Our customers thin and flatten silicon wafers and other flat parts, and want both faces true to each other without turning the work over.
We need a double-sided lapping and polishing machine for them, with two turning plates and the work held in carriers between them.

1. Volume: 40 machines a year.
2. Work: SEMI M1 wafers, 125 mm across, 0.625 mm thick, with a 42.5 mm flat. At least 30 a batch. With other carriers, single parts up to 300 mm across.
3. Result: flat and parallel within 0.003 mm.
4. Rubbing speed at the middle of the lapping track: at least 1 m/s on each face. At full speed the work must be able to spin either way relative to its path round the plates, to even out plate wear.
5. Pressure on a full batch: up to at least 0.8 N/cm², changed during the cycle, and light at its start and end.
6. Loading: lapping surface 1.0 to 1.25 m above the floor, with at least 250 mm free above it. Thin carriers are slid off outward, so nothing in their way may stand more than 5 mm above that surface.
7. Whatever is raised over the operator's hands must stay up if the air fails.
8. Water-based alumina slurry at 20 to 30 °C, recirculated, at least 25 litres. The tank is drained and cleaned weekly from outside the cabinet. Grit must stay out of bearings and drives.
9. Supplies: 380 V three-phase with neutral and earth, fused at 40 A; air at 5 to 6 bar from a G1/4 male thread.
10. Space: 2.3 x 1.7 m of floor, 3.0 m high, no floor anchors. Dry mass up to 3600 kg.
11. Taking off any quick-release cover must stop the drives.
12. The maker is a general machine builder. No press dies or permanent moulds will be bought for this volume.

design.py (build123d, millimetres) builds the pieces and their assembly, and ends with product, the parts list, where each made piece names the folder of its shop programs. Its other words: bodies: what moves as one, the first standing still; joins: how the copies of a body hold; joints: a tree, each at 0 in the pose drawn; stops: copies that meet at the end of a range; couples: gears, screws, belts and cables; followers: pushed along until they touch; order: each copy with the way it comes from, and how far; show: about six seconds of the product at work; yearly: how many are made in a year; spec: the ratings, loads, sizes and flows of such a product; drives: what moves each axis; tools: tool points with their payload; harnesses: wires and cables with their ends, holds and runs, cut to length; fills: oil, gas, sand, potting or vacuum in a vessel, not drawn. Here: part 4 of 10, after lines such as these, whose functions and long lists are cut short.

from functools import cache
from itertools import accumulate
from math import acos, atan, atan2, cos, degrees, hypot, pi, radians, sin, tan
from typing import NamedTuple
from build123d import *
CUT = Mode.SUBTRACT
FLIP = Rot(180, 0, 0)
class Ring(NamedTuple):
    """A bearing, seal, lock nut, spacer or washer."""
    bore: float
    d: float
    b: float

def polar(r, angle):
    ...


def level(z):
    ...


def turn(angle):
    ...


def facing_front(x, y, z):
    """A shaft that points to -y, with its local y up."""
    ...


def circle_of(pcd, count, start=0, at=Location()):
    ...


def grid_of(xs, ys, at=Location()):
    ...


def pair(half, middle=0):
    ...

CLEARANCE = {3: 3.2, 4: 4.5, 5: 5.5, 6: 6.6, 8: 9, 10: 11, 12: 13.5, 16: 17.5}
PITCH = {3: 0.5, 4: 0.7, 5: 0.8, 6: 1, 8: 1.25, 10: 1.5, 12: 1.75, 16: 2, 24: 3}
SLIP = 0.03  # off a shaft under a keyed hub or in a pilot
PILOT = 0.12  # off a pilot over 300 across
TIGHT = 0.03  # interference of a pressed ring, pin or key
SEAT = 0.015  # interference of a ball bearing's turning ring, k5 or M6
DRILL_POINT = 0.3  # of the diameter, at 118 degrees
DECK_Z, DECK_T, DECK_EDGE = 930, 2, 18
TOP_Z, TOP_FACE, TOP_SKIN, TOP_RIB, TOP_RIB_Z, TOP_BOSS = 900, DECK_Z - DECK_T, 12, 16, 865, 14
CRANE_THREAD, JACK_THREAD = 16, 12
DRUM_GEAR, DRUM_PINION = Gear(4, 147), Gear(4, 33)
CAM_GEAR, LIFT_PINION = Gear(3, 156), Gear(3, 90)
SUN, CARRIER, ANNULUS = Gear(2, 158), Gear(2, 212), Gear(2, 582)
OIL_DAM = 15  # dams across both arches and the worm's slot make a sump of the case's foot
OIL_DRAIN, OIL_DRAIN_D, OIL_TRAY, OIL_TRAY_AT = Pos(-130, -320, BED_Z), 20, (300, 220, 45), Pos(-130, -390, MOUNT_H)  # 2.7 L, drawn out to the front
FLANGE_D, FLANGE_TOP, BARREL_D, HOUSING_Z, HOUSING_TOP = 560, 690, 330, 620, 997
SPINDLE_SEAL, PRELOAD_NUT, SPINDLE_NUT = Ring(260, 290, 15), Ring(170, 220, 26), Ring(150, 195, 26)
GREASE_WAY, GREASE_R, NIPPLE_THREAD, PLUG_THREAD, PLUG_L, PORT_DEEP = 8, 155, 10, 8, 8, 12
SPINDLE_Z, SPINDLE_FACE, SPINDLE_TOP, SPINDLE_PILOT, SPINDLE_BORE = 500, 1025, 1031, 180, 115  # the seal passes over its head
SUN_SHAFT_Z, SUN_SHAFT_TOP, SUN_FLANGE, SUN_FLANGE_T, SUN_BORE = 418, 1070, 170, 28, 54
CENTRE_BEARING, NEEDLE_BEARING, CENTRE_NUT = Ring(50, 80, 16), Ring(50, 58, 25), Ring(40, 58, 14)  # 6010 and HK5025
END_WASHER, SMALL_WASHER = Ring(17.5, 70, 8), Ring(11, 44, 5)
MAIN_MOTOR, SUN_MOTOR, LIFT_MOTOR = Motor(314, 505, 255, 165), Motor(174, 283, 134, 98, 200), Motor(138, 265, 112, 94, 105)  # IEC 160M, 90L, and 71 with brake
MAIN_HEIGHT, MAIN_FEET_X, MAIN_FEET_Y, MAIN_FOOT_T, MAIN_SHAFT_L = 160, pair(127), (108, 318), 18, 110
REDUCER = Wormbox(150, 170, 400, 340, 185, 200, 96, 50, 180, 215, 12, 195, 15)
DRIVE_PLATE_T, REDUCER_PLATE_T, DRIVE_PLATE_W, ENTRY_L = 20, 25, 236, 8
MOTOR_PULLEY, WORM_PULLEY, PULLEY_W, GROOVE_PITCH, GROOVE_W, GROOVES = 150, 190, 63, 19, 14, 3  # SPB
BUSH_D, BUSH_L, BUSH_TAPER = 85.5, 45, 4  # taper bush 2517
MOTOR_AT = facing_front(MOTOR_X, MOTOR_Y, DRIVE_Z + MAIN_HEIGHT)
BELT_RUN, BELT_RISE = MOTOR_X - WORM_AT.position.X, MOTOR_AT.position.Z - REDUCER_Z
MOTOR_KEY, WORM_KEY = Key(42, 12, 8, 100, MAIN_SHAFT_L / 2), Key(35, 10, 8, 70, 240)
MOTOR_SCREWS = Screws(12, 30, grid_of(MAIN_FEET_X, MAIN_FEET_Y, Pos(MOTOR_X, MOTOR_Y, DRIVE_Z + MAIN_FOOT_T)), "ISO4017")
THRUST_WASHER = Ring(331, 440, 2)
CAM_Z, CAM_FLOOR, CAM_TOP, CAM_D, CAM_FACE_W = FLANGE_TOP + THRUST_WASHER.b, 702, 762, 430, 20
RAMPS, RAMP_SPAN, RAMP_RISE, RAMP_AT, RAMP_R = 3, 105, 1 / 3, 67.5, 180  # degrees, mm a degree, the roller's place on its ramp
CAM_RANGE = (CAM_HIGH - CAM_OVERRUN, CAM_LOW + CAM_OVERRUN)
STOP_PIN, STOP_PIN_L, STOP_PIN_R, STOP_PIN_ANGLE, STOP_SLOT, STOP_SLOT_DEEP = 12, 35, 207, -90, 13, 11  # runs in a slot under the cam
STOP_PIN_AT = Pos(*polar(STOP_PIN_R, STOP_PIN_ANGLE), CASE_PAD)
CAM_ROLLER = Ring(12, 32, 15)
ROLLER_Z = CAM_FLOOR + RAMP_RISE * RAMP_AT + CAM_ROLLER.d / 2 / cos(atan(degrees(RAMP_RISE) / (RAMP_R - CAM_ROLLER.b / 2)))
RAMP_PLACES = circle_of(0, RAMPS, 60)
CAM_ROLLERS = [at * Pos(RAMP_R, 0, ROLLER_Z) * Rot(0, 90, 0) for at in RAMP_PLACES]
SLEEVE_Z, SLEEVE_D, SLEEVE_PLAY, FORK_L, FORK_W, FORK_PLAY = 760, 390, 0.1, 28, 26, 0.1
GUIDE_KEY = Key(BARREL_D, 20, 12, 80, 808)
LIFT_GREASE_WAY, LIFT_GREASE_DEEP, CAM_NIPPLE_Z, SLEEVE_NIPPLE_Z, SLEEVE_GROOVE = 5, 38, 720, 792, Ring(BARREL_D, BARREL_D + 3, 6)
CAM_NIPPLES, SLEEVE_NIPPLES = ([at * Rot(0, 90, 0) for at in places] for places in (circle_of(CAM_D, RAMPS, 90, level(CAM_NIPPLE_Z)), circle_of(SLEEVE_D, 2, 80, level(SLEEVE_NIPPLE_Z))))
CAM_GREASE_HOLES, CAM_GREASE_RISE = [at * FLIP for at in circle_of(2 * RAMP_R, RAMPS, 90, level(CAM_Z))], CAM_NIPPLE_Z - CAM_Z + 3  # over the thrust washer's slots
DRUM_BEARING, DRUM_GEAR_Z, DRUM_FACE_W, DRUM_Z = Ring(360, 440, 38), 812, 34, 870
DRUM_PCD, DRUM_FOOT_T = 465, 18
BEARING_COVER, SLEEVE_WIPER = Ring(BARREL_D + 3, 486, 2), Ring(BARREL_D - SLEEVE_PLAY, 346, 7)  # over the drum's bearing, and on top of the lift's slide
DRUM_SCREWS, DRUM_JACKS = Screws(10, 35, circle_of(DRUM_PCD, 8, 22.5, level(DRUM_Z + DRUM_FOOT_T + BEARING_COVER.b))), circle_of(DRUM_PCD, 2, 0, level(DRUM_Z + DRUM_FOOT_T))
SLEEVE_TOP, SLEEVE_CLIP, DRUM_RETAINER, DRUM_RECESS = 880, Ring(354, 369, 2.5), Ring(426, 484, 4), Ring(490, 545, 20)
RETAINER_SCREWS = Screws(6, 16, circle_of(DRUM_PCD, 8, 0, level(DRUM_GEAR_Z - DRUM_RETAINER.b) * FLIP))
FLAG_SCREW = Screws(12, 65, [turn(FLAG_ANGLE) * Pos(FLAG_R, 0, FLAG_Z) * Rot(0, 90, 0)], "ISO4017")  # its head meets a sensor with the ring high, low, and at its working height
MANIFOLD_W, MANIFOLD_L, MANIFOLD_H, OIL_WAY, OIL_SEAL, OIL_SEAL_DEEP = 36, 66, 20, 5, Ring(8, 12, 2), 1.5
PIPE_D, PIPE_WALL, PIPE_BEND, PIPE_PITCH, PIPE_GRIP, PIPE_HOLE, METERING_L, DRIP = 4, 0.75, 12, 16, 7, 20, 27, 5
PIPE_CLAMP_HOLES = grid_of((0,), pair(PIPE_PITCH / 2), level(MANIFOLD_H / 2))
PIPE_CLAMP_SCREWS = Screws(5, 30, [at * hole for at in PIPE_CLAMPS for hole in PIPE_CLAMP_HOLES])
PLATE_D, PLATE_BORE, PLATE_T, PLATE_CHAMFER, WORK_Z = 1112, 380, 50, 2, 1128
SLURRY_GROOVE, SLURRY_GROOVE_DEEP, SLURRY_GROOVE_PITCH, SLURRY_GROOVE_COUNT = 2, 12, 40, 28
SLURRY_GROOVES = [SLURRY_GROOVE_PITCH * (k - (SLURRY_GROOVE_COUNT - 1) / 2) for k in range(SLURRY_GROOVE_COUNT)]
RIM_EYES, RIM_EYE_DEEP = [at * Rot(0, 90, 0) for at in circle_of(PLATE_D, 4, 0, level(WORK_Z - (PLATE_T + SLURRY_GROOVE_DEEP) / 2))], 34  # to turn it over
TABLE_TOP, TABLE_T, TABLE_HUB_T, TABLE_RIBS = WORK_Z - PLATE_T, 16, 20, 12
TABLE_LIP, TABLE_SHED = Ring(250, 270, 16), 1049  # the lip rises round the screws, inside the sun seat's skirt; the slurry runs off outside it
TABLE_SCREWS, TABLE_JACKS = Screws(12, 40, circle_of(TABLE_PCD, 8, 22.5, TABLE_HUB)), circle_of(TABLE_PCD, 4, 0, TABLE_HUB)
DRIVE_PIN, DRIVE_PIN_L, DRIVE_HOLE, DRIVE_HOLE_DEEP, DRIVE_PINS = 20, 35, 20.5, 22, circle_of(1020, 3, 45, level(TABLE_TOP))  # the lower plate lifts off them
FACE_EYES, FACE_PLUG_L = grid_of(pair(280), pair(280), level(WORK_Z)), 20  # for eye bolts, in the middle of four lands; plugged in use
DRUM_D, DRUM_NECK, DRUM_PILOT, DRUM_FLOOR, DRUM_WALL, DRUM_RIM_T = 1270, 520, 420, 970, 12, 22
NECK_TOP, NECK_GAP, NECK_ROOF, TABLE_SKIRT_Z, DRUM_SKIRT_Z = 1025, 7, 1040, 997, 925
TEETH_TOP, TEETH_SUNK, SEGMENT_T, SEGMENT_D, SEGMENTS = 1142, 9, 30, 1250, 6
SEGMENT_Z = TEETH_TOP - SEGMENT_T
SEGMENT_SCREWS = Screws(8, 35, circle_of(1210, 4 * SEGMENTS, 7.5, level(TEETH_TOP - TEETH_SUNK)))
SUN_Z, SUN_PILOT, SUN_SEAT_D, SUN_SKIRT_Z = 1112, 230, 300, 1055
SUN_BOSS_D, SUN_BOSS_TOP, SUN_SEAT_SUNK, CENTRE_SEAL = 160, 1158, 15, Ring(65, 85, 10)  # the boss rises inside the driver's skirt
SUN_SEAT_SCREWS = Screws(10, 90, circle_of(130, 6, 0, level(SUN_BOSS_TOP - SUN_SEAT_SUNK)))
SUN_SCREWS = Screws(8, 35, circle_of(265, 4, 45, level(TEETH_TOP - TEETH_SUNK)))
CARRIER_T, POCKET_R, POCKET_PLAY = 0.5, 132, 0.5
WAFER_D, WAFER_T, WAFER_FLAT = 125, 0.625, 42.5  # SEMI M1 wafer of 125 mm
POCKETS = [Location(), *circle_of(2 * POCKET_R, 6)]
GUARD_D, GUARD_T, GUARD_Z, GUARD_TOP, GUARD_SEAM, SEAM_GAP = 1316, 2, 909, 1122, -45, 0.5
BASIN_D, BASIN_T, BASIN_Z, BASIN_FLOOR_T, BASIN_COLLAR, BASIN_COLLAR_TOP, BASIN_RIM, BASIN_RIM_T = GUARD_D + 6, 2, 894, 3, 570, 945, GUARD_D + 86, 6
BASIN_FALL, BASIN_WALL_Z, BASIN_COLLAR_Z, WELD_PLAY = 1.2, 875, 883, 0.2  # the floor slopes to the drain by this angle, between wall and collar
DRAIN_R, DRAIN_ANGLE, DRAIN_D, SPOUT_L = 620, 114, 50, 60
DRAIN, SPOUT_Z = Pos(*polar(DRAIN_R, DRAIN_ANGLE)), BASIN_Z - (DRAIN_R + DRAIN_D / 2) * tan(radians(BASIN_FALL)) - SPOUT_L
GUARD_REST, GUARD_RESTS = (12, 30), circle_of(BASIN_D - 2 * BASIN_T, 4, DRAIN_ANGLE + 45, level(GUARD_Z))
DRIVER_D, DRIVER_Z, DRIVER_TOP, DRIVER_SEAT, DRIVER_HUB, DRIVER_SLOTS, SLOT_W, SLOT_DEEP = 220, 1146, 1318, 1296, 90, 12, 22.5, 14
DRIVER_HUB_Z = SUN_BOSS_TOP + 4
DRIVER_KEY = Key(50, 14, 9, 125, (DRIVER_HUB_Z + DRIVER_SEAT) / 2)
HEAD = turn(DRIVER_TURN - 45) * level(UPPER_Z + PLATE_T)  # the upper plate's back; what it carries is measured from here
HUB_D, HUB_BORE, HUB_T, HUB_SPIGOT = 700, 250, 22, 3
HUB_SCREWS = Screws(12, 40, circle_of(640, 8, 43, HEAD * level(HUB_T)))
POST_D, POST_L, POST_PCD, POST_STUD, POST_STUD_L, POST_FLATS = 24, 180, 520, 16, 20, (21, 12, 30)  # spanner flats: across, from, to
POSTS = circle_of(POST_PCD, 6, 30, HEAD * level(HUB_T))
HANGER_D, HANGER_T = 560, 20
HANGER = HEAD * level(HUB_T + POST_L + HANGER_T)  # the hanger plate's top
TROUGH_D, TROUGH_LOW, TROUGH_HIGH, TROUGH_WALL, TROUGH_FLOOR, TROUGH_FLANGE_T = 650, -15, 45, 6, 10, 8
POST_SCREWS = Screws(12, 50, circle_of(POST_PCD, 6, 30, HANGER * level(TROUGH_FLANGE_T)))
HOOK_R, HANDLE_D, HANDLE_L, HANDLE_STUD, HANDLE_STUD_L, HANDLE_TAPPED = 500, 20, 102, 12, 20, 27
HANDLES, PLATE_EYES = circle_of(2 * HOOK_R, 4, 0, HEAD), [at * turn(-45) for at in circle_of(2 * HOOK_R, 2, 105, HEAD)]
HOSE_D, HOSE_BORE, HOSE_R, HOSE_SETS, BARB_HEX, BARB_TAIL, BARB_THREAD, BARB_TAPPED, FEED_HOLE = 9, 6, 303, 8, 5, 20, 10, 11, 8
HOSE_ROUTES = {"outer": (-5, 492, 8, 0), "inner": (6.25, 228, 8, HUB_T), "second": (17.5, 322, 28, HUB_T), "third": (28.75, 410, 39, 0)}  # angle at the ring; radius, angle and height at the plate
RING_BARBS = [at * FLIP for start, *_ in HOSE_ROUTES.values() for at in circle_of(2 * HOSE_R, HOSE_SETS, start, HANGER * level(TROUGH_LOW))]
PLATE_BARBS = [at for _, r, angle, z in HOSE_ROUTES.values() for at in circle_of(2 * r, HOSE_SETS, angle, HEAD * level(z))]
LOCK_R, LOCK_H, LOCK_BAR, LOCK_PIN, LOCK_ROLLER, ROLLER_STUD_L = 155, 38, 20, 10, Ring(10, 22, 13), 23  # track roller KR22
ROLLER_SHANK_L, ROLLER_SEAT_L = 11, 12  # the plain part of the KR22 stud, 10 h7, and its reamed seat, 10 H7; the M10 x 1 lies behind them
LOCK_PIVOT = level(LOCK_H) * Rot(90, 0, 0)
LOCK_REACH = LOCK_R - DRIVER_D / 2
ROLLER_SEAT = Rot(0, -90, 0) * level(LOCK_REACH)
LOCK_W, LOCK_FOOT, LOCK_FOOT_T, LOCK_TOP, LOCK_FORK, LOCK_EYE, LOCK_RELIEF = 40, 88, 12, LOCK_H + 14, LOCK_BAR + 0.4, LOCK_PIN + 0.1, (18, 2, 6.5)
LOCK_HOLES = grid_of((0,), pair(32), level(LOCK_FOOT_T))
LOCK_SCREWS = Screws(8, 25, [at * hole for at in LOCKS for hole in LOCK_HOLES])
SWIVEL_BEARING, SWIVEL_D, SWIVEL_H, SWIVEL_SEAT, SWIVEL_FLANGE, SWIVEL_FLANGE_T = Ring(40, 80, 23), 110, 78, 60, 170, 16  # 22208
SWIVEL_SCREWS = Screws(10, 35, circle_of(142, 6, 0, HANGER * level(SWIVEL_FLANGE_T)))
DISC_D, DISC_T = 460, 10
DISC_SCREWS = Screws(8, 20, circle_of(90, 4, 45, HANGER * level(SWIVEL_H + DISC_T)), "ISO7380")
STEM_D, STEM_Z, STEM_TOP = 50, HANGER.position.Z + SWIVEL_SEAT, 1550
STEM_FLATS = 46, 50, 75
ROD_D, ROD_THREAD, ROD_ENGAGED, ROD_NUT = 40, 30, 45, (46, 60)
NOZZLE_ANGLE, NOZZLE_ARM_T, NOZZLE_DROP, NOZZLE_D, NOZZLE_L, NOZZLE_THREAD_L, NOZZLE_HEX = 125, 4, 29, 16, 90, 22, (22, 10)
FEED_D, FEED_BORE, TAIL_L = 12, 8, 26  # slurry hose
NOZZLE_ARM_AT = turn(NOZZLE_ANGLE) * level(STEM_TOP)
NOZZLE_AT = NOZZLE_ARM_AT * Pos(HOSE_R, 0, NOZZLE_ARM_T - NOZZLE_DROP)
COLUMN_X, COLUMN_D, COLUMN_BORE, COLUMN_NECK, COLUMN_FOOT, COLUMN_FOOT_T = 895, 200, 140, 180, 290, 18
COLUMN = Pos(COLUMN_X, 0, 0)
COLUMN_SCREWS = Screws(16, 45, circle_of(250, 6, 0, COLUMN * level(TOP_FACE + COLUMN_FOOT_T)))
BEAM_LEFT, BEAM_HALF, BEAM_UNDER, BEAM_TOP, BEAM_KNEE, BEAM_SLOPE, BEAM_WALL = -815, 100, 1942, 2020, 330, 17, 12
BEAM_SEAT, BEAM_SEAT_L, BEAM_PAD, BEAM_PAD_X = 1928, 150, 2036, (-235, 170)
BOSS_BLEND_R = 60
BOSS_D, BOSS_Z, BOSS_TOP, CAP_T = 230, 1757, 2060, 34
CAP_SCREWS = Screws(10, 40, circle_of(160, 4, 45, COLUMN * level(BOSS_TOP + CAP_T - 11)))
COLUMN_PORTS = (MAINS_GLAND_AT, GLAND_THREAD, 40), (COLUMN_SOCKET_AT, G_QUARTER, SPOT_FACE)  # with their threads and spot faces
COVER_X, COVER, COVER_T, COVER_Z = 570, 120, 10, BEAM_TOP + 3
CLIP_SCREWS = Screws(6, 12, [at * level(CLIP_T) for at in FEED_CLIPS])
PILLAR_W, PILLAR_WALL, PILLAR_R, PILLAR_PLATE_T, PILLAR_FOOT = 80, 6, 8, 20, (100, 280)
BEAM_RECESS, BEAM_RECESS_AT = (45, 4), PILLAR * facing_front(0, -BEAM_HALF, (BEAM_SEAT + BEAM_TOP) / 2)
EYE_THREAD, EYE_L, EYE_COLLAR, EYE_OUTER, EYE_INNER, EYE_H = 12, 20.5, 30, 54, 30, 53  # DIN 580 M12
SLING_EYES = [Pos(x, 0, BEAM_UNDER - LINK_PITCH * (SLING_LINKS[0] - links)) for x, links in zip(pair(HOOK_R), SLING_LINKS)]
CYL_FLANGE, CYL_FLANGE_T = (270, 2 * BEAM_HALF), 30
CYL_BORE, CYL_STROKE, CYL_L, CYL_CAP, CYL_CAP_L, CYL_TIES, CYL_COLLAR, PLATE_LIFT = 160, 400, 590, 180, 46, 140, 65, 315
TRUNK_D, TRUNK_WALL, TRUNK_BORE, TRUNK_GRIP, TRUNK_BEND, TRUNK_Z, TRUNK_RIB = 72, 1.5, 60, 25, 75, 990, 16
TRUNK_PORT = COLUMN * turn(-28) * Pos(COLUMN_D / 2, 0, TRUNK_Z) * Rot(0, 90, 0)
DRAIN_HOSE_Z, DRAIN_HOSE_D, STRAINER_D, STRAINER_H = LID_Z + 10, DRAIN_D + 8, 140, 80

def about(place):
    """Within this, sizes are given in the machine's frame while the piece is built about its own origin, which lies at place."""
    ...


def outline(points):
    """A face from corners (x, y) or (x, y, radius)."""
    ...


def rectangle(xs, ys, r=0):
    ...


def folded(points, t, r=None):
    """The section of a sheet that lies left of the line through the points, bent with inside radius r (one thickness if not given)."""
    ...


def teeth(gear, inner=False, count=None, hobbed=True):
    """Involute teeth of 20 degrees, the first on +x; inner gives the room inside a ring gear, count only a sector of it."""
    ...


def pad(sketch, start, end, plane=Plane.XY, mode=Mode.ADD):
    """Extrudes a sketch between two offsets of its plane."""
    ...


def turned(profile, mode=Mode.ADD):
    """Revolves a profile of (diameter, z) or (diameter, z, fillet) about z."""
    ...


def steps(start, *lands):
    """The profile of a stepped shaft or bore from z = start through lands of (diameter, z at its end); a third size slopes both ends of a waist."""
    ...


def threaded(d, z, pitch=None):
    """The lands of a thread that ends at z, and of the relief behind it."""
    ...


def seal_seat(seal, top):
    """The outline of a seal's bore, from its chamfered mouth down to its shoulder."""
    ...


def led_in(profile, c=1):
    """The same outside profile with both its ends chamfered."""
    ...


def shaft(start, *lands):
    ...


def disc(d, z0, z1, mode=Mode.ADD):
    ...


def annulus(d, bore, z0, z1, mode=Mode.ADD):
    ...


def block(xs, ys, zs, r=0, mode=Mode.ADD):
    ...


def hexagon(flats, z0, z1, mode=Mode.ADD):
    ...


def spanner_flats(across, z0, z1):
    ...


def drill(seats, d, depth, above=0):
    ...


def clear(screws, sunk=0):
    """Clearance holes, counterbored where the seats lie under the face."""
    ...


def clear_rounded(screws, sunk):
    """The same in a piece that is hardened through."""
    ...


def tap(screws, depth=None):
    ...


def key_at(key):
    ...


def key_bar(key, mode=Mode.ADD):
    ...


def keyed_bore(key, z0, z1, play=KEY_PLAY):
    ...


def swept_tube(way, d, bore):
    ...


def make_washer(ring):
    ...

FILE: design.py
def make_pipe_clamp():
    with BuildPart() as half:
        block(pair(PIPE_PITCH / 2), pair(1.5 * PIPE_PITCH), (0, MANIFOLD_H / 2), 2)
        drill(grid_of((0,), (-PIPE_PITCH, 0, PIPE_PITCH), Rot(0, 90, 0)), PIPE_D, PIPE_PITCH, PIPE_PITCH)
        drill(PIPE_CLAMP_HOLES, CLEARANCE[PIPE_CLAMP_SCREWS.d], MANIFOLD_H)
    return half.part


def make_oil_dam(gap):
    with BuildPart() as dam:
        block(pair(OIL_DAM / 2), pair(gap / 2 - 1), (0, OIL_DAM))
    return dam.part


def make_oil_tray():
    long, wide, high = OIL_TRAY
    with BuildPart() as tray:
        block(pair(long / 2), pair(wide / 2), (0, high), 15)
        block(pair(long / 2 - 2), pair(wide / 2 - 2), (2, high), 13, CUT)
    return tray.part


# ================================================================ bought drives
def shell_front(m):
    return -0.19 * m.ac - 11 if m.flange else -0.14 * m.ac


def cable_entry(m):
    return Pos(m.box / 2, (m.ad + m.ac / 2) / 2 - 4, shell_front(m) - 0.62 * m.box) * Rot(0, 90, 0)


def motor_shell(m, bore):
    """A finned housing that runs back from the end shield, with its terminal box on +y."""
    front, back, box_z = shell_front(m), 0.4 * m.ac - m.lb, cable_entry(m).position.Z
    disc(0.88 * m.ac, back, front)
    with PolarLocations(0.45 * m.ac, 36):
        block(pair(0.048 * m.ac), pair(0.009 * m.ac), (back, front))
    disc(0.96 * m.ac, front - 0.12 * m.ac, front)
    block(pair(m.box / 2), (0.4 * m.ac, m.ad - 8), pair(m.box / 2, box_z))
    block(pair(m.box / 2 + 2), (m.ad - 8, m.ad), pair(m.box / 2 + 2, box_z))
    with Locations(cable_entry(m)):
        hexagon(0.16 * m.ad, 0, ENTRY_L)  # gland
    disc(bore + 0.2, -m.lb, 10, CUT)


def motor_fan(m):
    with Locations(level(0.2 * m.ac - m.lb)):
        Cylinder(0.1 * m.ac, 0.16 * m.ac)
        with PolarLocations(0.22 * m.ac, 7):
            Box(0.28 * m.ac, 3, 0.16 * m.ac)


def make_motor_cowl(m):
    with BuildPart() as cowl:
        turned([(0, -m.lb), (m.ac, -m.lb, 0.05 * m.ac), (m.ac, 0.4 * m.ac - m.lb), (0.94 * m.ac, 0.4 * m.ac - m.lb), (0.94 * m.ac, 3 - m.lb), (0, 3 - m.lb)])
        for k in (0.72, 0.6, 0.48, 0.36, 0.24):
            annulus(m.ac * (k + 0.036), m.ac * (k - 0.036), -m.lb, 3 - m.lb, CUT)  # air grille
        with PolarLocations(0, 3):
            block(pair(0.4 * m.ac), pair(0.02 * m.ac), (-m.lb, 3 - m.lb))
    return cowl.part


def make_main_motor_case():
    m, feet = MAIN_MOTOR, (-MAIN_FEET_Y[1] - 22, 22 - MAIN_FEET_Y[0])
    with BuildPart() as case:
        shaft(shell_front(m), (0.92 * m.ac, -0.05 * m.ac), (0.4 * m.ac, -1))
        for side in (-1, 1):
            block(pair(33, side * 114), (-MAIN_HEIGHT, MAIN_FOOT_T - MAIN_HEIGHT), feet)
            block(pair(12.5, side * 94), (-MAIN_HEIGHT, -0.25 * m.ac), feet)
        motor_shell(m, MOTOR_KEY.shaft)
        disc(139, -296, -128, CUT)  # the rotor's room
        with about(MOTOR_AT):
            drill(MOTOR_SCREWS.seats, 14.5, MAIN_FOOT_T)
    return case.part


def make_main_motor_rotor():
    with BuildPart() as rotor:
        shaft(0.1 * MAIN_MOTOR.ac - MAIN_MOTOR.lb, (MOTOR_KEY.shaft, -295.8), (138, -128.2), (MOTOR_KEY.shaft, MAIN_SHAFT_L))
        with Locations(key_at(MOTOR_KEY)):
            key_bar(MOTOR_KEY)
        motor_fan(MAIN_MOTOR)
    return rotor.part


def make_flange_motor_case(m, shaft_d):
    with BuildPart() as case:
        disc(m.flange, -11, 0)
        disc(0.75 * m.ac, shell_front(m), -11)
        motor_shell(m, shaft_d)
    return case.part


def make_worm_rotor(m, box, shaft_d):
    """The shaft of a gear motor with its fan and its worm."""
    with BuildPart() as rotor:
        shaft(0.1 * m.ac - m.lb, (shaft_d, 0.2), (box.centres / 2, box.reach + box.long / 2 - 6.2))
        motor_fan(m)
    return rotor.part


def side_holes(box):
    return [at for face in (level(box.side), FLIP * level(box.side)) for at in circle_of(box.pcd, 4, 45, face)]


def make_worm_case(box, flange=0):
    """The output runs along z; the worm runs along y beside it and is driven from -y."""
    sole, xs = box.centres / 7.5, (-box.foot, box.high - box.foot)
    with BuildPart() as case:
        block(xs, pair(box.long / 2), pair(0.28 * box.wide))
        for x in (xs[0], xs[1] - sole):
            block((x, x + sole), pair(box.long / 2), pair(box.wide / 2))
        disc(box.pcd - 1.4 * box.thread, *pair(box.side))
        with PolarLocations(box.pcd / 2, 4, 45):
            disc(2.6 * box.thread, *pair(box.side))
        disc(box.spigot - 0.05, *pair(box.hub / 2 - 0.5))
        drill(side_holes(box), box.thread, 1.75 * box.thread)
        disc(1.6 * box.bore + 0.2, *pair(box.hub), CUT)
        disc(1.5 * box.centres, *pair(0.15 * box.wide + 0.1), CUT)  # the worm wheel's room
        with Locations(facing_front(box.centres, 0, 0)):
            disc(0.62 * box.centres, box.long / 2, box.reach)
            if flange:
                disc(flange, box.reach - 10, box.reach)
            else:
                disc(WORM_KEY.shaft + 0.2, 0, box.reach, CUT)
            disc(box.centres / 2 + 0.2, 6 - box.long / 2, box.reach if flange else box.reach - 10, CUT)
    return case.part


def make_worm_wheel(box, key):
    with BuildPart() as hollow:
        disc(1.6 * box.bore, *pair(box.hub / 2))
        disc(1.5 * box.centres - 0.4, *pair(0.15 * box.wide))
        keyed_bore(key, *pair(box.hub / 2))
    return hollow.part


def make_reducer_worm():
    with BuildPart() as worm:
        shaft(6.2 - REDUCER.long / 2, (REDUCER.centres / 2, REDUCER.reach - 10.2), (WORM_KEY.shaft, REDUCER.reach + 85))
        with Locations(key_at(WORM_KEY)):
            key_bar(WORM_KEY)
    return worm.part


def belt_ribs(top, bottom):
    """The flanks of the wedge ribs as (height over the datum line, place across), from one side to the other."""
    lean = tan(radians(17))
    return [(h, GROOVE_PITCH * (k - (GROOVES - 1) / 2) + side * (GROOVE_W / 2 + h * lean)) for k in range(GROOVES) for h, side in ((top, -1), (bottom, -1), (bottom, 1), (top, 1))]


def bush_cone(mode=Mode.ADD):
    """A taper bush with the two screws that draw it in."""
    face = PULLEY_W / 2
    turned([(0, face), (BUSH_D, face), (BUSH_D - 2 * BUSH_L * tan(radians(BUSH_TAPER)), face - BUSH_L), (0, face - BUSH_L)], mode)
    with Locations(*circle_of(BUSH_D - 3, 2, 90)):
        disc(12.7, face - 25, face, mode)


def make_pulley(datum):
    with BuildPart() as pulley:
        turned([(0, -PULLEY_W / 2), (datum + 7, -PULLEY_W / 2), *((datum + 2 * h, z) for h, z in belt_ribs(3.5, -14.5)), (datum + 7, PULLEY_W / 2), (0, PULLEY_W / 2)])
        disc(datum - 45, -PULLEY_W / 2, PULLEY_W / 2 - BUSH_L, CUT)
        bush_cone(CUT)
    return pulley.part


def make_taper_bush(key):
    with BuildPart() as bush:
        bush_cone()
        keyed_bore(key._replace(shaft=key.shaft - TIGHT), *pair(PULLEY_W / 2))
        block((-BUSH_D, 0), pair(1), pair(PULLEY_W / 2), mode=CUT)
        with Locations(*circle_of(BUSH_D - 3, 2, 90)):
            hexagon(6, PULLEY_W / 2 - 6, PULLEY_W / 2, CUT)
    return bush.part


def make_belt():
    span, r1, r2 = hypot(BELT_RUN, BELT_RISE), WORM_PULLEY / 2, MOTOR_PULLEY / 2
    leave = degrees(acos((r1 - r2) / span))
    (x1, y1), (x2, y2), ribs = polar(r1, leave), polar(r2, leave), belt_ribs(4.5, -9.5)
    with BuildPart() as belt:
        with BuildLine() as datum:
            Line((x1, y1), (span + x2, y2))
            ThreePointArc((span + x2, y2), (span + r2, 0), (span + x2, -y2))
            Line((span + x2, -y2), (x1, -y1))
            ThreePointArc((x1, -y1), (-r1, 0), (x1, y1))
        section = Plane((x1, y1, 0), x_dir=(x1, y1, 0), z_dir=(y1, -x1, 0)) * outline([*ribs, (7, ribs[-1][1]), (7, ribs[0][1])])
        sweep(section, datum.wire())
    return belt.part


# ================================================================ ring gear and its lift
def arc_slot(r, start, end, wide):
    """A slot with round ends along an arc about z."""
    ends = [Vector(*polar(r, angle)) + Vector(*polar(wide / 2, angle + side)) for angle, side in ((start, -90), (end, 90))]
    inner, outer = ([Vector(*polar(q, angle)) for angle in (start, (start + end) / 2, end)] for q in pair(wide / 2, r))
    return Face(Wire([Edge.make_three_point_arc(*arc) for arc in (outer, (outer[2], ends[1], inner[2]), inner[::-1], (inner[0], ends[0], outer[0]))]))


def make_thrust_washer():
    with BuildPart() as washer:
        annulus(THRUST_WASHER.d, THRUST_WASHER.bore, 0, THRUST_WASHER.b)
        with PolarLocations(0, RAMPS, 105):
            pad(arc_slot(RAMP_R, *pair(52), LIFT_GREASE_WAY), 0, THRUST_WASHER.b, mode=CUT)  # these spread the grease
        with about(level(FLANGE_TOP)):
            drill([STOP_PIN_AT], STOP_SLOT, 0, STOP_PIN_L)
    return washer.part


def cam_ramp():
    floor, inner, outer = CAM_FLOOR - CAM_Z, BARREL_D / 2 + 2, SLEEVE_D / 2 + 5
    angles = [1.5 + (RAMP_SPAN - 1.5) * k / 12 for k in range(13)]
    return loft([turn(angle - RAMP_AT) * (Plane.XZ * rectangle((inner, outer), (floor / 2, floor + RAMP_RISE * angle))) for angle in angles], mode=Mode.PRIVATE)

def make_lift_cam():
    with BuildPart() as cam:
        annulus(CAM_D, BARREL_D + SLEEVE_PLAY, 0, CAM_TOP - CAM_Z)
        disc(SLEEVE_D + 6, CAM_FLOOR - CAM_Z, CAM_TOP - CAM_Z, CUT)
        ramp = cam_ramp()
        with Locations(*RAMP_PLACES):
            add(ramp)
        pad(Face(teeth(CAM_GEAR).outer_wire(), [Wire.make_circle(CAM_D / 2 - 5)]), 0, CAM_FACE_W)
        play = degrees((STOP_SLOT - STOP_PIN) / 2 / STOP_PIN_R)
        pad(arc_slot(STOP_PIN_R, STOP_PIN_ANGLE - CAM_RANGE[1] + play, STOP_PIN_ANGLE - CAM_RANGE[0] - play, STOP_SLOT), 0, STOP_SLOT_DEEP, mode=CUT)
        with about(level(CAM_Z)):
            tap(FLAG_SCREW)
            drill(CAM_NIPPLES, NIPPLE_THREAD, PORT_DEEP)
            drill(CAM_NIPPLES, LIFT_GREASE_WAY, LIFT_GREASE_DEEP)
            drill(CAM_GREASE_HOLES, LIFT_GREASE_WAY, CAM_GREASE_RISE)
    return cam.part


def make_lift_sleeve():
    clip, low, seat = DRUM_GEAR_Z + DRUM_BEARING.b, round(ROLLER_Z - 11), DRUM_BEARING.bore + 2 * TIGHT
    with BuildPart() as sleeve, about(level(SLEEVE_Z)):
        with Locations(*RAMP_PLACES):
            block(pair(FORK_L / 2, RAMP_R), pair(FORK_W / 2), (low, SLEEVE_Z + 2))  # forks for the rollers
            block(pair(CAM_ROLLER.b / 2 + FORK_PLAY, RAMP_R), pair(FORK_W / 2), (low, SLEEVE_Z), mode=CUT)
        turned([(BARREL_D, SLEEVE_Z), *steps(SLEEVE_Z, (SLEEVE_D, DRUM_GEAR_Z - 3), (382, DRUM_GEAR_Z), (seat, clip), (SLEEVE_CLIP.bore, clip + SLEEVE_CLIP.b + 0.15), (seat, SLEEVE_TOP - 1)),
                (seat - 2, SLEEVE_TOP), *seal_seat(SLEEVE_WIPER, SLEEVE_TOP), (BARREL_D, SLEEVE_TOP - SLEEVE_WIPER.b)])
        keyed_bore(GUIDE_KEY, SLEEVE_Z, SLEEVE_TOP, SLEEVE_PLAY)
        drill(CAM_ROLLERS, CAM_ROLLER.bore - TIGHT, FORK_L / 2, FORK_L / 2)
        annulus(SLEEVE_GROOVE.d, SLEEVE_GROOVE.bore - 1, *pair(SLEEVE_GROOVE.b / 2, SLEEVE_NIPPLE_Z), CUT)
        drill(SLEEVE_NIPPLES, NIPPLE_THREAD, PORT_DEEP)
        drill(SLEEVE_NIPPLES, LIFT_GREASE_WAY, LIFT_GREASE_DEEP)
    return sleeve.part


def make_drum_gear():
    high = DRUM_Z - DRUM_GEAR_Z
    with BuildPart() as gear:
        pad(teeth(DRUM_GEAR), 0, DRUM_FACE_W)
        turned([(0, DRUM_FACE_W), (570, DRUM_FACE_W), (570, high, 8), (DRUM_PILOT - PILOT, high), (DRUM_PILOT - PILOT, high + 6), (0, high + 6)])
        disc(DRUM_BEARING.d - 2 * TIGHT, 0, DRUM_BEARING.b, CUT)
        disc(DRUM_BEARING.d - 16, 0, DRUM_BEARING.b + 4, CUT)
        disc(DRUM_PILOT - 20, 0, high + 6, CUT)
        annulus(DRUM_RECESS.d, DRUM_RECESS.bore, 0, DRUM_RECESS.b, CUT)
        with about(level(DRUM_GEAR_Z)):
            tap(DRUM_SCREWS)
            tap(RETAINER_SCREWS)
    return gear.part


def make_drum_retainer():
    with BuildPart() as ring, about(level(DRUM_GEAR_Z)):
        annulus(DRUM_RETAINER.d, DRUM_RETAINER.bore, DRUM_GEAR_Z - DRUM_RETAINER.b, DRUM_GEAR_Z)
        clear(RETAINER_SCREWS)
    return ring.part


def make_sleeve_wiper():
    bore, d, b = SLEEVE_WIPER
    with BuildPart() as wiper:
        turned([(bore + 5, -b), (d, -b), (d, 0), (bore + 8, 0), (bore + 2, 3), (bore, 3), (bore, 2)])
    return wiper.part


def make_bearing_cover():
    with BuildPart() as cover:
        annulus(BEARING_COVER.d, BEARING_COVER.bore, 0, BEARING_COVER.b)
        with about(level(DRUM_Z + DRUM_FOOT_T)):
            clear(DRUM_SCREWS)
    return cover.part


def drain_windows():
    with PolarLocations(0, 8):
        pad(outline([(*polar(r, angle), 25) for r, angle in ((345, -16), (595, -18.5), (600, 0), (595, 18.5), (345, 16))]), DRUM_FLOOR, DRUM_FLOOR + DRUM_WALL, mode=CUT)


def make_ring_drum():
    floor_top, neck_bore, wall_bore, rim = DRUM_FLOOR + DRUM_WALL, DRUM_NECK - 2 * DRUM_WALL, SEGMENT_D - 2 * DRUM_WALL, SEGMENT_Z - DRUM_RIM_T
    with BuildPart() as drum, about(level(DRUM_Z)):
        turned([(DRUM_PILOT, DRUM_Z), (DRUM_NECK, DRUM_Z), (DRUM_NECK, DRUM_FLOOR, 6), (600, DRUM_FLOOR, 4), (600, DRUM_SKIRT_Z), (616, DRUM_SKIRT_Z),  # drip skirt
                (616, DRUM_FLOOR, 4), (SEGMENT_D, DRUM_FLOOR, 16), (SEGMENT_D, rim - 10), (DRUM_D, rim), (DRUM_D, TEETH_TOP - 1), (DRUM_D - 2, TEETH_TOP), (SEGMENT_D, TEETH_TOP), (SEGMENT_D, SEGMENT_Z),
                (1180, SEGMENT_Z), (1180, rim), (wall_bore, rim, 6), (wall_bore, floor_top, 6), (DRUM_NECK, floor_top, 6), (DRUM_NECK, NECK_TOP), (neck_bore, NECK_TOP),
                (neck_bore, DRUM_Z + DRUM_FOOT_T, 4), (DRUM_PILOT, DRUM_Z + DRUM_FOOT_T)])
        drain_windows()
        clear(DRUM_SCREWS)
        drill(DRUM_JACKS, JACK_THREAD, DRUM_FOOT_T)
        tap(SEGMENT_SCREWS)
    return drum.part


def make_ring_segment():  # the ring gear is six wire-cut segments
    span = 360 / SEGMENTS
    with BuildPart() as segment:
        with BuildSketch(Plane.XZ):
            with Locations((SEGMENT_D / 2, 0)):
                Rectangle(50, SEGMENT_T, align=(Align.MAX, Align.MIN))
        revolve(axis=Axis.Z, revolution_arc=span)
        pad(teeth(ANNULUS, True, ANNULUS.z // SEGMENTS + 1, hobbed=False), 0, SEGMENT_T, mode=CUT)
        with Locations(turn(0), turn(span)):
            block((0, SEGMENT_D), pair(0.05), (0, SEGMENT_T), mode=CUT)
        with about(level(SEGMENT_Z)):
            clear_rounded(SEGMENT_SCREWS, TEETH_SUNK)
    return segment.part


# ================================================================ plates, sun and carriers
def table_casting():
    hub_top, under = SPINDLE_FACE + TABLE_HUB_T, TABLE_TOP - TABLE_T
    inner, outer = DRUM_NECK - 2 * (DRUM_WALL + NECK_GAP), DRUM_NECK + 2 * NECK_GAP
    skirt, rib, lip = outer + 24, outer / 2 + 6, hub_top + TABLE_LIP.b
    turned([(SPINDLE_PILOT, SPINDLE_FACE), (SPINDLE_SEAL.bore + 10, SPINDLE_FACE), (SPINDLE_SEAL.bore + 16, SPINDLE_FACE + 3), (inner, SPINDLE_FACE + 3, 3), (inner, NECK_ROOF, 3),
            (outer, NECK_ROOF, 3), (outer, TABLE_SKIRT_Z), (skirt, TABLE_SKIRT_Z), (skirt, TABLE_SHED, 10),
            (TABLE_LIP.d, TABLE_SHED, 4), (TABLE_LIP.d, lip), (TABLE_LIP.bore, lip), (TABLE_LIP.bore, hub_top), (SPINDLE_PILOT, hub_top)])
    with PolarLocations(0, TABLE_RIBS):
        pad(outline([(200, under + 1), (200, TABLE_SHED - 4), (rib, TABLE_SHED - 4), (rib, SPINDLE_FACE - 18), (330, SPINDLE_FACE - 18), (540, under - 14), (540, under + 1)]), -8, 8, Plane.XZ)
    annulus(PLATE_D - 12, PLATE_BORE - 16, under, TABLE_TOP)
    annulus(PLATE_BORE - PILOT, PLATE_BORE - 16, TABLE_TOP, TABLE_TOP + 6)  # pilot for the plate


def make_plate_table():
    with BuildPart() as table, about(level(SPINDLE_FACE)):
        table_casting()
        clear(TABLE_SCREWS)
        drill(TABLE_JACKS, JACK_THREAD, TABLE_HUB_T)
        drill(DRIVE_PINS, DRIVE_PIN - TIGHT, TABLE_T)
    return table.part


def slurry_grooves(z0, z1):
    for angle in (0, 90):
        with Locations(*grid_of(SLURRY_GROOVES, (0,), turn(angle))):
            block(pair(SLURRY_GROOVE / 2), pair(PLATE_D / 2), (z0, z1), mode=CUT)


def make_lower_plate():
    with BuildPart() as plate:
        annulus(PLATE_D, PLATE_BORE, 0, PLATE_T)
        with about(level(TABLE_TOP)):
            drill(DRIVE_PINS, DRIVE_HOLE, 0, DRIVE_HOLE_DEEP)
            drill(FACE_EYES, EYE_THREAD, HANDLE_TAPPED)
            drill(RIM_EYES, CRANE_THREAD, RIM_EYE_DEEP)
        slurry_grooves(PLATE_T - SLURRY_GROOVE_DEEP, PLATE_T)
    return plate.part


def make_upper_plate():
    with BuildPart() as plate:
        turned([(PLATE_BORE, -PLATE_T), (PLATE_D, -PLATE_T), (PLATE_D, -PLATE_CHAMFER), (PLATE_D - 2 * PLATE_CHAMFER, 0), (PLATE_BORE, 0)])
        with about(HEAD):
            tap(HUB_SCREWS)
            drill(HANDLES, HANDLE_STUD, HANDLE_TAPPED)
            drill(PLATE_EYES, EYE_THREAD, HANDLE_TAPPED)
            drill(PLATE_BARBS, BARB_THREAD, BARB_TAPPED)
            drill(PLATE_BARBS, FEED_HOLE, PLATE_T + HUB_T)
        slurry_grooves(-PLATE_T, SLURRY_GROOVE_DEEP - PLATE_T)
    return plate.part


def make_sun_seat():
    with BuildPart() as seat, about(level(SUN_SHAFT_TOP)):
        turned([(72, SUN_SHAFT_TOP), (SUN_FLANGE, SUN_SHAFT_TOP), (SUN_FLANGE, SUN_SHAFT_TOP - 5),
                (SUN_SEAT_D - 12, SUN_SHAFT_TOP - 5), (SUN_SEAT_D - 12, SUN_SKIRT_Z), (SUN_SEAT_D, SUN_SKIRT_Z), (SUN_SEAT_D, SUN_Z), (SUN_PILOT - SLIP, SUN_Z),
                (SUN_PILOT - SLIP, TEETH_TOP), (SUN_BOSS_D, TEETH_TOP), (SUN_BOSS_D, SUN_BOSS_TOP),
                *seal_seat(CENTRE_SEAL, SUN_BOSS_TOP), (72, SUN_BOSS_TOP - CENTRE_SEAL.b)])
        clear(SUN_SEAT_SCREWS, SUN_SEAT_SUNK)
        tap(SUN_SCREWS)
    return seat.part


def make_sun_gear():
    with BuildPart() as gear, about(level(SUN_Z)):
        pad(teeth(SUN), SUN_Z, TEETH_TOP)
        disc(SUN_PILOT, SUN_Z, TEETH_TOP, CUT)
        clear_rounded(SUN_SCREWS, TEETH_SUNK)
    return gear.part


def make_carrier():
    with BuildPart() as carrier:
        pad(teeth(CARRIER, hobbed=False), 0, CARRIER_T)
        drill(POCKETS, WAFER_D + POCKET_PLAY, 0, CARRIER_T)
    return carrier.part


def make_wafer():
    flat = (WAFER_D ** 2 - WAFER_FLAT ** 2) ** 0.5 / 2
    with BuildPart() as wafer:
        disc(WAFER_D, 0, WAFER_T)
        block((flat, WAFER_D), pair(WAFER_FLAT), (0, WAFER_T), mode=CUT)
    return wafer.part


def driver_slot():
    """The slots flare at the top, so that the ribs steer the rollers in."""
    high, mouth = DRIVER_TOP - DRIVER_Z, (DRIVER_D / 2 - SLOT_DEEP) * tan(pi / DRIVER_SLOTS) - 1
    side = [(SLOT_W / 2, 20, 10), (SLOT_W / 2, high - 30, 0), (mouth, high, 0), (mouth, high + SLOT_W, 0)]
    return [*side, *((-y, z, r) for y, z, r in side[::-1])]


def make_driver_drum():
    hub, high, seat, skirt = DRIVER_HUB_Z - DRIVER_Z, DRIVER_TOP - DRIVER_Z, DRIVER_SEAT - DRIVER_Z, SUN_BOSS_D + 8
    with BuildPart() as drum:
        turned([(0, hub), (DRIVER_HUB, hub), (DRIVER_HUB, seat - 20, 8), (skirt, seat - 20, 8), (skirt, 0), (DRIVER_D, 0), (DRIVER_D, high, 3), (END_WASHER.d + 10, high), (END_WASHER.d + 10, seat), (0, seat)])
        with PolarLocations(0, DRIVER_SLOTS):
            pad(outline(driver_slot()), DRIVER_D / 2 - SLOT_DEEP, DRIVER_D / 2 + 1, Plane.YZ, CUT)
        keyed_bore(DRIVER_KEY, 0, seat)
    return drum.part


def make_splash_guard():
    with BuildPart() as guard:
        annulus(GUARD_D, GUARD_D - 2 * GUARD_T, 0, GUARD_TOP - GUARD_Z)
        block((0, GUARD_D), pair(SEAM_GAP / 2), (0, GUARD_TOP), mode=CUT)  # the welded seam
    return guard.part


def make_basin_floor():
    with BuildPart() as floor:
        annulus(BASIN_D - 2 * BASIN_T, BASIN_COLLAR + WELD_PLAY, -BASIN_FLOOR_T, 0)
        drill([Pos(DRAIN_R / cos(radians(BASIN_FALL)), 0)], DRAIN_D + WELD_PLAY, BASIN_FLOOR_T)
    return floor.part


def make_guard_rest():
    reach, wide = GUARD_REST
    with BuildPart() as rest:
        block((-reach, 1), pair(wide / 2), (-BASIN_FLOOR_T, 0))
        with Locations((BASIN_T - BASIN_D / 2, 0)):
            disc(BASIN_D - 2 * BASIN_T, -BASIN_FLOOR_T, 0, Mode.INTERSECT)
    return rest.part


def make_basin_wall():
    return make_washer(Ring(BASIN_D - 2 * BASIN_T, BASIN_D, DECK_Z + BASIN_RIM_T - BASIN_WALL_Z))


def make_basin_collar():
    return make_washer(Ring(BASIN_COLLAR - 2 * BASIN_T, BASIN_COLLAR, BASIN_COLLAR_TOP - BASIN_COLLAR_Z))


def make_basin_rim():
    return make_washer(Ring(BASIN_D, BASIN_RIM, BASIN_RIM_T))


def make_drain_spout():
    return make_washer(Ring(DRAIN_D - 2 * BASIN_T, DRAIN_D, SPOUT_L))


def make_drain_hose():
    return make_washer(Ring(DRAIN_D - 1.5, DRAIN_HOSE_D, round(SPOUT_Z + 42 - DRAIN_HOSE_Z)))


def make_hose_clip(d):
    with BuildPart() as clip:
        block((d / 2, d / 2 + 10), pair(9), pair(5.5), 2)
        with Locations(facing_front(d / 2 + 6, -9, 0)):
            hexagon(7, 0, 6)
        annulus(d + 1.4, d, *pair(4.5))
    return clip.part


def make_strainer():
    with BuildPart() as basket:
        turned([(0, -STRAINER_H), (STRAINER_D, -STRAINER_H, 6), (STRAINER_D, 0), (STRAINER_D + 20, 0), (STRAINER_D + 20, 1), (STRAINER_D - 2, 1), (STRAINER_D - 2, 1 - STRAINER_H, 5), (0, 1 - STRAINER_H)])
        drill([at for k in range(1, 5) for at in circle_of(28 * k, 8 * k, 0, level(1 - STRAINER_H))], 4, 1)
    return basket.part


# ================================================================ what hangs on the rod
def make_plate_flange():
    with BuildPart() as flange:
        turned([(HUB_BORE, -HUB_SPIGOT), (PLATE_BORE - PILOT, -HUB_SPIGOT), (PLATE_BORE - PILOT, 0), (HUB_D, 0), (HUB_D, HUB_T - 2), (HUB_D - 4, HUB_T), (HUB_BORE, HUB_T)])
        with about(HEAD):
            clear(HUB_SCREWS)
            tap(LOCK_SCREWS)
            drill(POSTS, POST_STUD, HUB_T)
            drill(PLATE_BARBS, BARB_THREAD, BARB_TAPPED)
            drill(PLATE_BARBS, FEED_HOLE, HUB_T + HUB_SPIGOT)
    return flange.part


def make_hanger_post():
    with BuildPart() as post:
        shaft(-POST_STUD_L, *threaded(POST_STUD, -2 * PITCH[POST_STUD]), (POST_D, POST_L))
        disc(POST_SCREWS.d, POST_L - 28, POST_L, CUT)
        spanner_flats(*POST_FLATS)
    return post.part


def make_plate_handle():
    stud = led_in(steps(-HANDLE_STUD_L, *threaded(HANDLE_STUD, -2 * PITCH[HANDLE_STUD], PITCH[HANDLE_STUD]), (HANDLE_D - 4, 20)))[:-2]
    with BuildPart() as handle:
        turned([(0, -HANDLE_STUD_L), *stud, (HANDLE_D - 4, 20), (HANDLE_D, 50), (HANDLE_D, HANDLE_L, 5), (0, HANDLE_L)])
    return handle.part


def make_hanger_plate():
    with BuildPart() as plate:
        annulus(HANGER_D, 60, -HANGER_T, 0)
        drill(circle_of(330, 6), 110, HANGER_T)
        with about(HANGER):
            clear(POST_SCREWS)
            tap(SWIVEL_SCREWS)
    return plate.part


def make_slurry_ring():
    bore, floor, outer = HANGER_D + 0.4, TROUGH_LOW + TROUGH_FLOOR, TROUGH_D - 2 * TROUGH_WALL
    inner = HANGER_D + 2 * TROUGH_WALL
    with BuildPart() as ring:
        turned([(bore, TROUGH_LOW), (TROUGH_D, TROUGH_LOW, 2), (TROUGH_D, TROUGH_HIGH, 1), (outer, TROUGH_HIGH), (outer, floor, 3), (inner, floor, 3), (inner, TROUGH_HIGH),
                (bore, TROUGH_HIGH), (bore, TROUGH_FLANGE_T), (POST_PCD - 40, TROUGH_FLANGE_T), (POST_PCD - 40, 0), (bore, 0)])
        with about(HANGER):
            clear(POST_SCREWS)
            drill(RING_BARBS, BARB_THREAD, TROUGH_FLOOR)
    return ring.part


def make_hose_barb():
    with BuildPart() as barb:
        hexagon(14, 0, BARB_HEX)
        turned([(0, -8), *led_in(steps(-8, (BARB_THREAD, 0), (HOSE_BORE, BARB_HEX + BARB_TAIL)), 0.5), (0, BARB_HEX + BARB_TAIL)])
        disc(4, -8, BARB_HEX + BARB_TAIL, CUT)
    return barb.part


def make_slurry_hose(route):
    start, r, end, z = HOSE_ROUTES[route]
    top, foot = Vector(*polar(HOSE_R, start), HUB_T + POST_L + HANGER_T + TROUGH_LOW - BARB_HEX), Vector(*polar(r, end), z + BARB_HEX)
    grip = Vector(0, 0, BARB_TAIL)
    ease = Vector(0, 0, 0.55 * (top.Z - foot.Z - 2 * BARB_TAIL))
    with BuildPart() as hose:
        with BuildLine() as way:
            Line(top, top - grip)
            Bezier(top - grip, top - grip - ease, foot + grip + ease, foot + grip)
            Line(foot + grip, foot)
        swept_tube(way.wire(), HOSE_D, HOSE_BORE)
    return hose.part


def make_lock_bracket():
    half, floor = LOCK_W / 2, LOCK_H - LOCK_BAR / 2
    with BuildPart() as bracket:
        block(pair(half), pair(LOCK_FOOT / 2), (0, LOCK_FOOT_T), 6)
        block(pair(half), pair(half), (LOCK_FOOT_T, LOCK_TOP))
        block(pair(half), pair(LOCK_FORK / 2), (floor, LOCK_TOP), mode=CUT)  # the arm rests on this floor, in or out
        block(pair(LOCK_RELIEF[0] / 2), pair(LOCK_FORK / 2), (floor - LOCK_RELIEF[1], LOCK_H), LOCK_RELIEF[2], CUT)
        drill([LOCK_PIVOT], LOCK_PIN - TIGHT, half, half)
        drill(LOCK_HOLES, CLEARANCE[LOCK_SCREWS.d], LOCK_FOOT_T)
    return bracket.part


def make_lock_arm():
    half = LOCK_BAR / 2
    with BuildPart() as arm:
        pad(outline([(-LOCK_REACH, -half), (half, -half, half), (half, half, half), (-LOCK_REACH, half)]), -half, half)
        disc(LOCK_EYE, -half, half, CUT)
        drill([ROLLER_SEAT], LOCK_ROLLER.bore, ROLLER_SEAT_L)
        drill([ROLLER_SEAT * level(-ROLLER_SEAT_L)], LOCK_ROLLER.bore, ROLLER_STUD_L + 4 - ROLLER_SEAT_L)  # tapped
    return arm.part


def make_lock_roller():
    with BuildPart() as roller:
        shaft(-ROLLER_STUD_L, (LOCK_ROLLER.bore, -ROLLER_SHANK_L), (LOCK_ROLLER.bore - SEAT, 0), (17.5, 1), (LOCK_ROLLER.d, LOCK_ROLLER.b))
        hexagon(5, LOCK_ROLLER.b - 5, LOCK_ROLLER.b, CUT)
    return roller.part


def make_swivel_housing():
    with BuildPart() as housing:
        turned([*steps(0, (SWIVEL_FLANGE, SWIVEL_FLANGE_T), (SWIVEL_D, SWIVEL_H)), *steps(0, (SWIVEL_BEARING.d, SWIVEL_SEAT), (70, SWIVEL_SEAT + 4), (STEM_D + 4, SWIVEL_H))[::-1]])
        with about(HANGER):
            clear(SWIVEL_SCREWS)
            tap(DISC_SCREWS)
    return housing.part


def make_swivel_spacer():
    return make_washer(Ring(70, SWIVEL_BEARING.d - 0.1, SWIVEL_SEAT - SWIVEL_BEARING.b))


def make_swivel_stem():
    high = STEM_TOP - STEM_Z
    with BuildPart() as stem:
        shaft(-SWIVEL_BEARING.b - CENTRE_NUT.b - 3, *threaded(CENTRE_NUT.bore, -SWIVEL_BEARING.b - 2), (SWIVEL_BEARING.bore + SEAT, 0), (STEM_D, high))
        disc(ROD_THREAD, high - ROD_ENGAGED - 8, high, CUT)
        spanner_flats(*STEM_FLATS)
    return stem.part


def make_cover_disc():
    with BuildPart() as plate:
        annulus(DISC_D, STEM_D + 6, 0, DISC_T)
        with about(HANGER * level(SWIVEL_H)):
            clear(DISC_SCREWS)
    return plate.part


def make_nozzle_arm():
    with BuildPart() as arm:
        pad(folded([(-25, 0), (45, 0), (45, -NOZZLE_DROP), (HOSE_R + 22, -NOZZLE_DROP)], NOZZLE_ARM_T), *pair(23), Plane.XZ)
        disc(ROD_THREAD + 0.5, 0, NOZZLE_ARM_T, CUT)
        with about(NOZZLE_ARM_AT):
            drill([NOZZLE_AT], NOZZLE_D + 0.5, NOZZLE_ARM_T)
    return arm.part


def hose_tail(z):
    """The outline of a tail for the slurry hose, with its bead."""
    return [(FEED_BORE, z), (FEED_BORE, z + TAIL_L - 10), (FEED_BORE + 1, z + TAIL_L - 8), (FEED_BORE + 1, z + TAIL_L - 6), (FEED_BORE - 0.5, z + TAIL_L)]


def make_feed_nozzle():
    flats, high = NOZZLE_HEX
    with BuildPart() as nozzle:
        turned([(0, -NOZZLE_L), *steps(-NOZZLE_L, (13, -NOZZLE_THREAD_L), *threaded(NOZZLE_D, -NOZZLE_ARM_T)), (13, high), *hose_tail(high), (0, high + TAIL_L)])
        hexagon(flats, 0, high)
        disc(HOSE_BORE, -NOZZLE_L, high + TAIL_L, CUT)
        turned([(0, -NOZZLE_L), (FEED_BORE, -NOZZLE_L), (FEED_BORE, -NOZZLE_THREAD_L), (0, DRILL_POINT * FEED_BORE - NOZZLE_THREAD_L)], CUT)
    return nozzle.part


# ================================================================ bridge
def make_column():
    foot, top = TOP_FACE + COLUMN_FOOT_T, BOSS_TOP - 1
    with BuildPart() as column:
        with about(level(TOP_FACE)):
            turned([(COLUMN_BORE + 24, TOP_FACE), (COLUMN_FOOT, TOP_FACE), (COLUMN_FOOT, foot, 3), (COLUMN_D, foot, 6), (COLUMN_D, BOSS_Z), (COLUMN_NECK - SLIP, BOSS_Z),
                    (COLUMN_NECK - SLIP, top - 3), (COLUMN_NECK - 3, top), (COLUMN_BORE, top), (COLUMN_BORE, BOSS_Z - 20), (COLUMN_BORE + 24, BOSS_Z - 70)])
        with about(COLUMN * level(TOP_FACE)):
            clear(COLUMN_SCREWS)
            tap(CAP_SCREWS)
            tap(CLIP_SCREWS)
            drill([TRUNK_PORT], TRUNK_D, 40, 1)
            for port, d, spot in COLUMN_PORTS:
                drill([port], d, 25)
                drill([port], spot, 0, 3)
    return column.part


def soffit(x):
    return BEAM_UNDER - (x - BEAM_KNEE) * tan(radians(BEAM_SLOPE))


def beam_casting(beam, stock=0):
    seat_end, room_end, roof, seat, top = BEAM_LEFT + BEAM_SEAT_L, COLUMN_X - BOSS_D / 2 - 2, BEAM_TOP - BEAM_WALL, BEAM_SEAT - stock, BEAM_PAD + stock
    pad(outline([(BEAM_LEFT, seat), (seat_end, seat), (seat_end, BEAM_UNDER, 4), (BEAM_KNEE, BEAM_UNDER, 40), (COLUMN_X, soffit(COLUMN_X)), (COLUMN_X, BEAM_TOP),
                 (BEAM_PAD_X[1], BEAM_TOP, 4), (BEAM_PAD_X[1], top), (BEAM_PAD_X[0], top), (BEAM_PAD_X[0], BEAM_TOP, 4), (BEAM_LEFT, BEAM_TOP, 6)]), *pair(BEAM_HALF), Plane.XZ)
    with Locations(COLUMN):
        disc(BOSS_D, BOSS_Z - stock, BOSS_TOP + stock)
    fillet([edge for edge in beam.edges().filter_by(Axis.Z) if edge.center().X > BEAM_KNEE and round(abs(edge.center().Y)) == BEAM_HALF], BOSS_BLEND_R)
    rooms = (rectangle((BEAM_LEFT + PILLAR_W, -CYL_FLANGE[0] / 2), (BEAM_UNDER + BEAM_WALL, roof), 8), rectangle((-90, 90), (BEAM_UNDER + BEAM_WALL, roof), 8),
             outline([(CYL_FLANGE[0] / 2, BEAM_UNDER + BEAM_WALL, 8), (BEAM_KNEE, BEAM_UNDER + BEAM_WALL, 40), (room_end, soffit(room_end) + BEAM_WALL, 8), (room_end, roof, 8), (CYL_FLANGE[0] / 2, roof, 8)]))
    for room in rooms:  # cored hollow
        pad(room, *pair(BEAM_HALF - BEAM_WALL), Plane.XZ, CUT)
    for x in (-620, -280, 0, 250, 640):  # core windows in the back
        pad(rectangle(pair(45, x), pair(18, (BEAM_UNDER + BEAM_TOP) / 2), 18), -BEAM_HALF, BEAM_WALL - BEAM_HALF, Plane.XZ, CUT)
    drill([BEAM_RECESS_AT], *BEAM_RECESS)
    disc(CYL_COLLAR + 35, BEAM_UNDER, BEAM_TOP)
    disc(CYL_COLLAR + 5, BEAM_UNDER, top, CUT)
    with Locations(*SLING_EYES):
        disc(EYE_COLLAR + 10, 0, 38)
    block(pair(COVER / 2, COVER_X), pair(COVER / 2), (BEAM_TOP, COVER_Z + stock), 8)
    block(pair(36, COVER_X), pair(36), (roof, COVER_Z + stock), 12, CUT)
    drill([COLUMN * level(BOSS_TOP)], COLUMN_NECK - 2 * stock, BOSS_TOP - BOSS_Z + stock, stock)
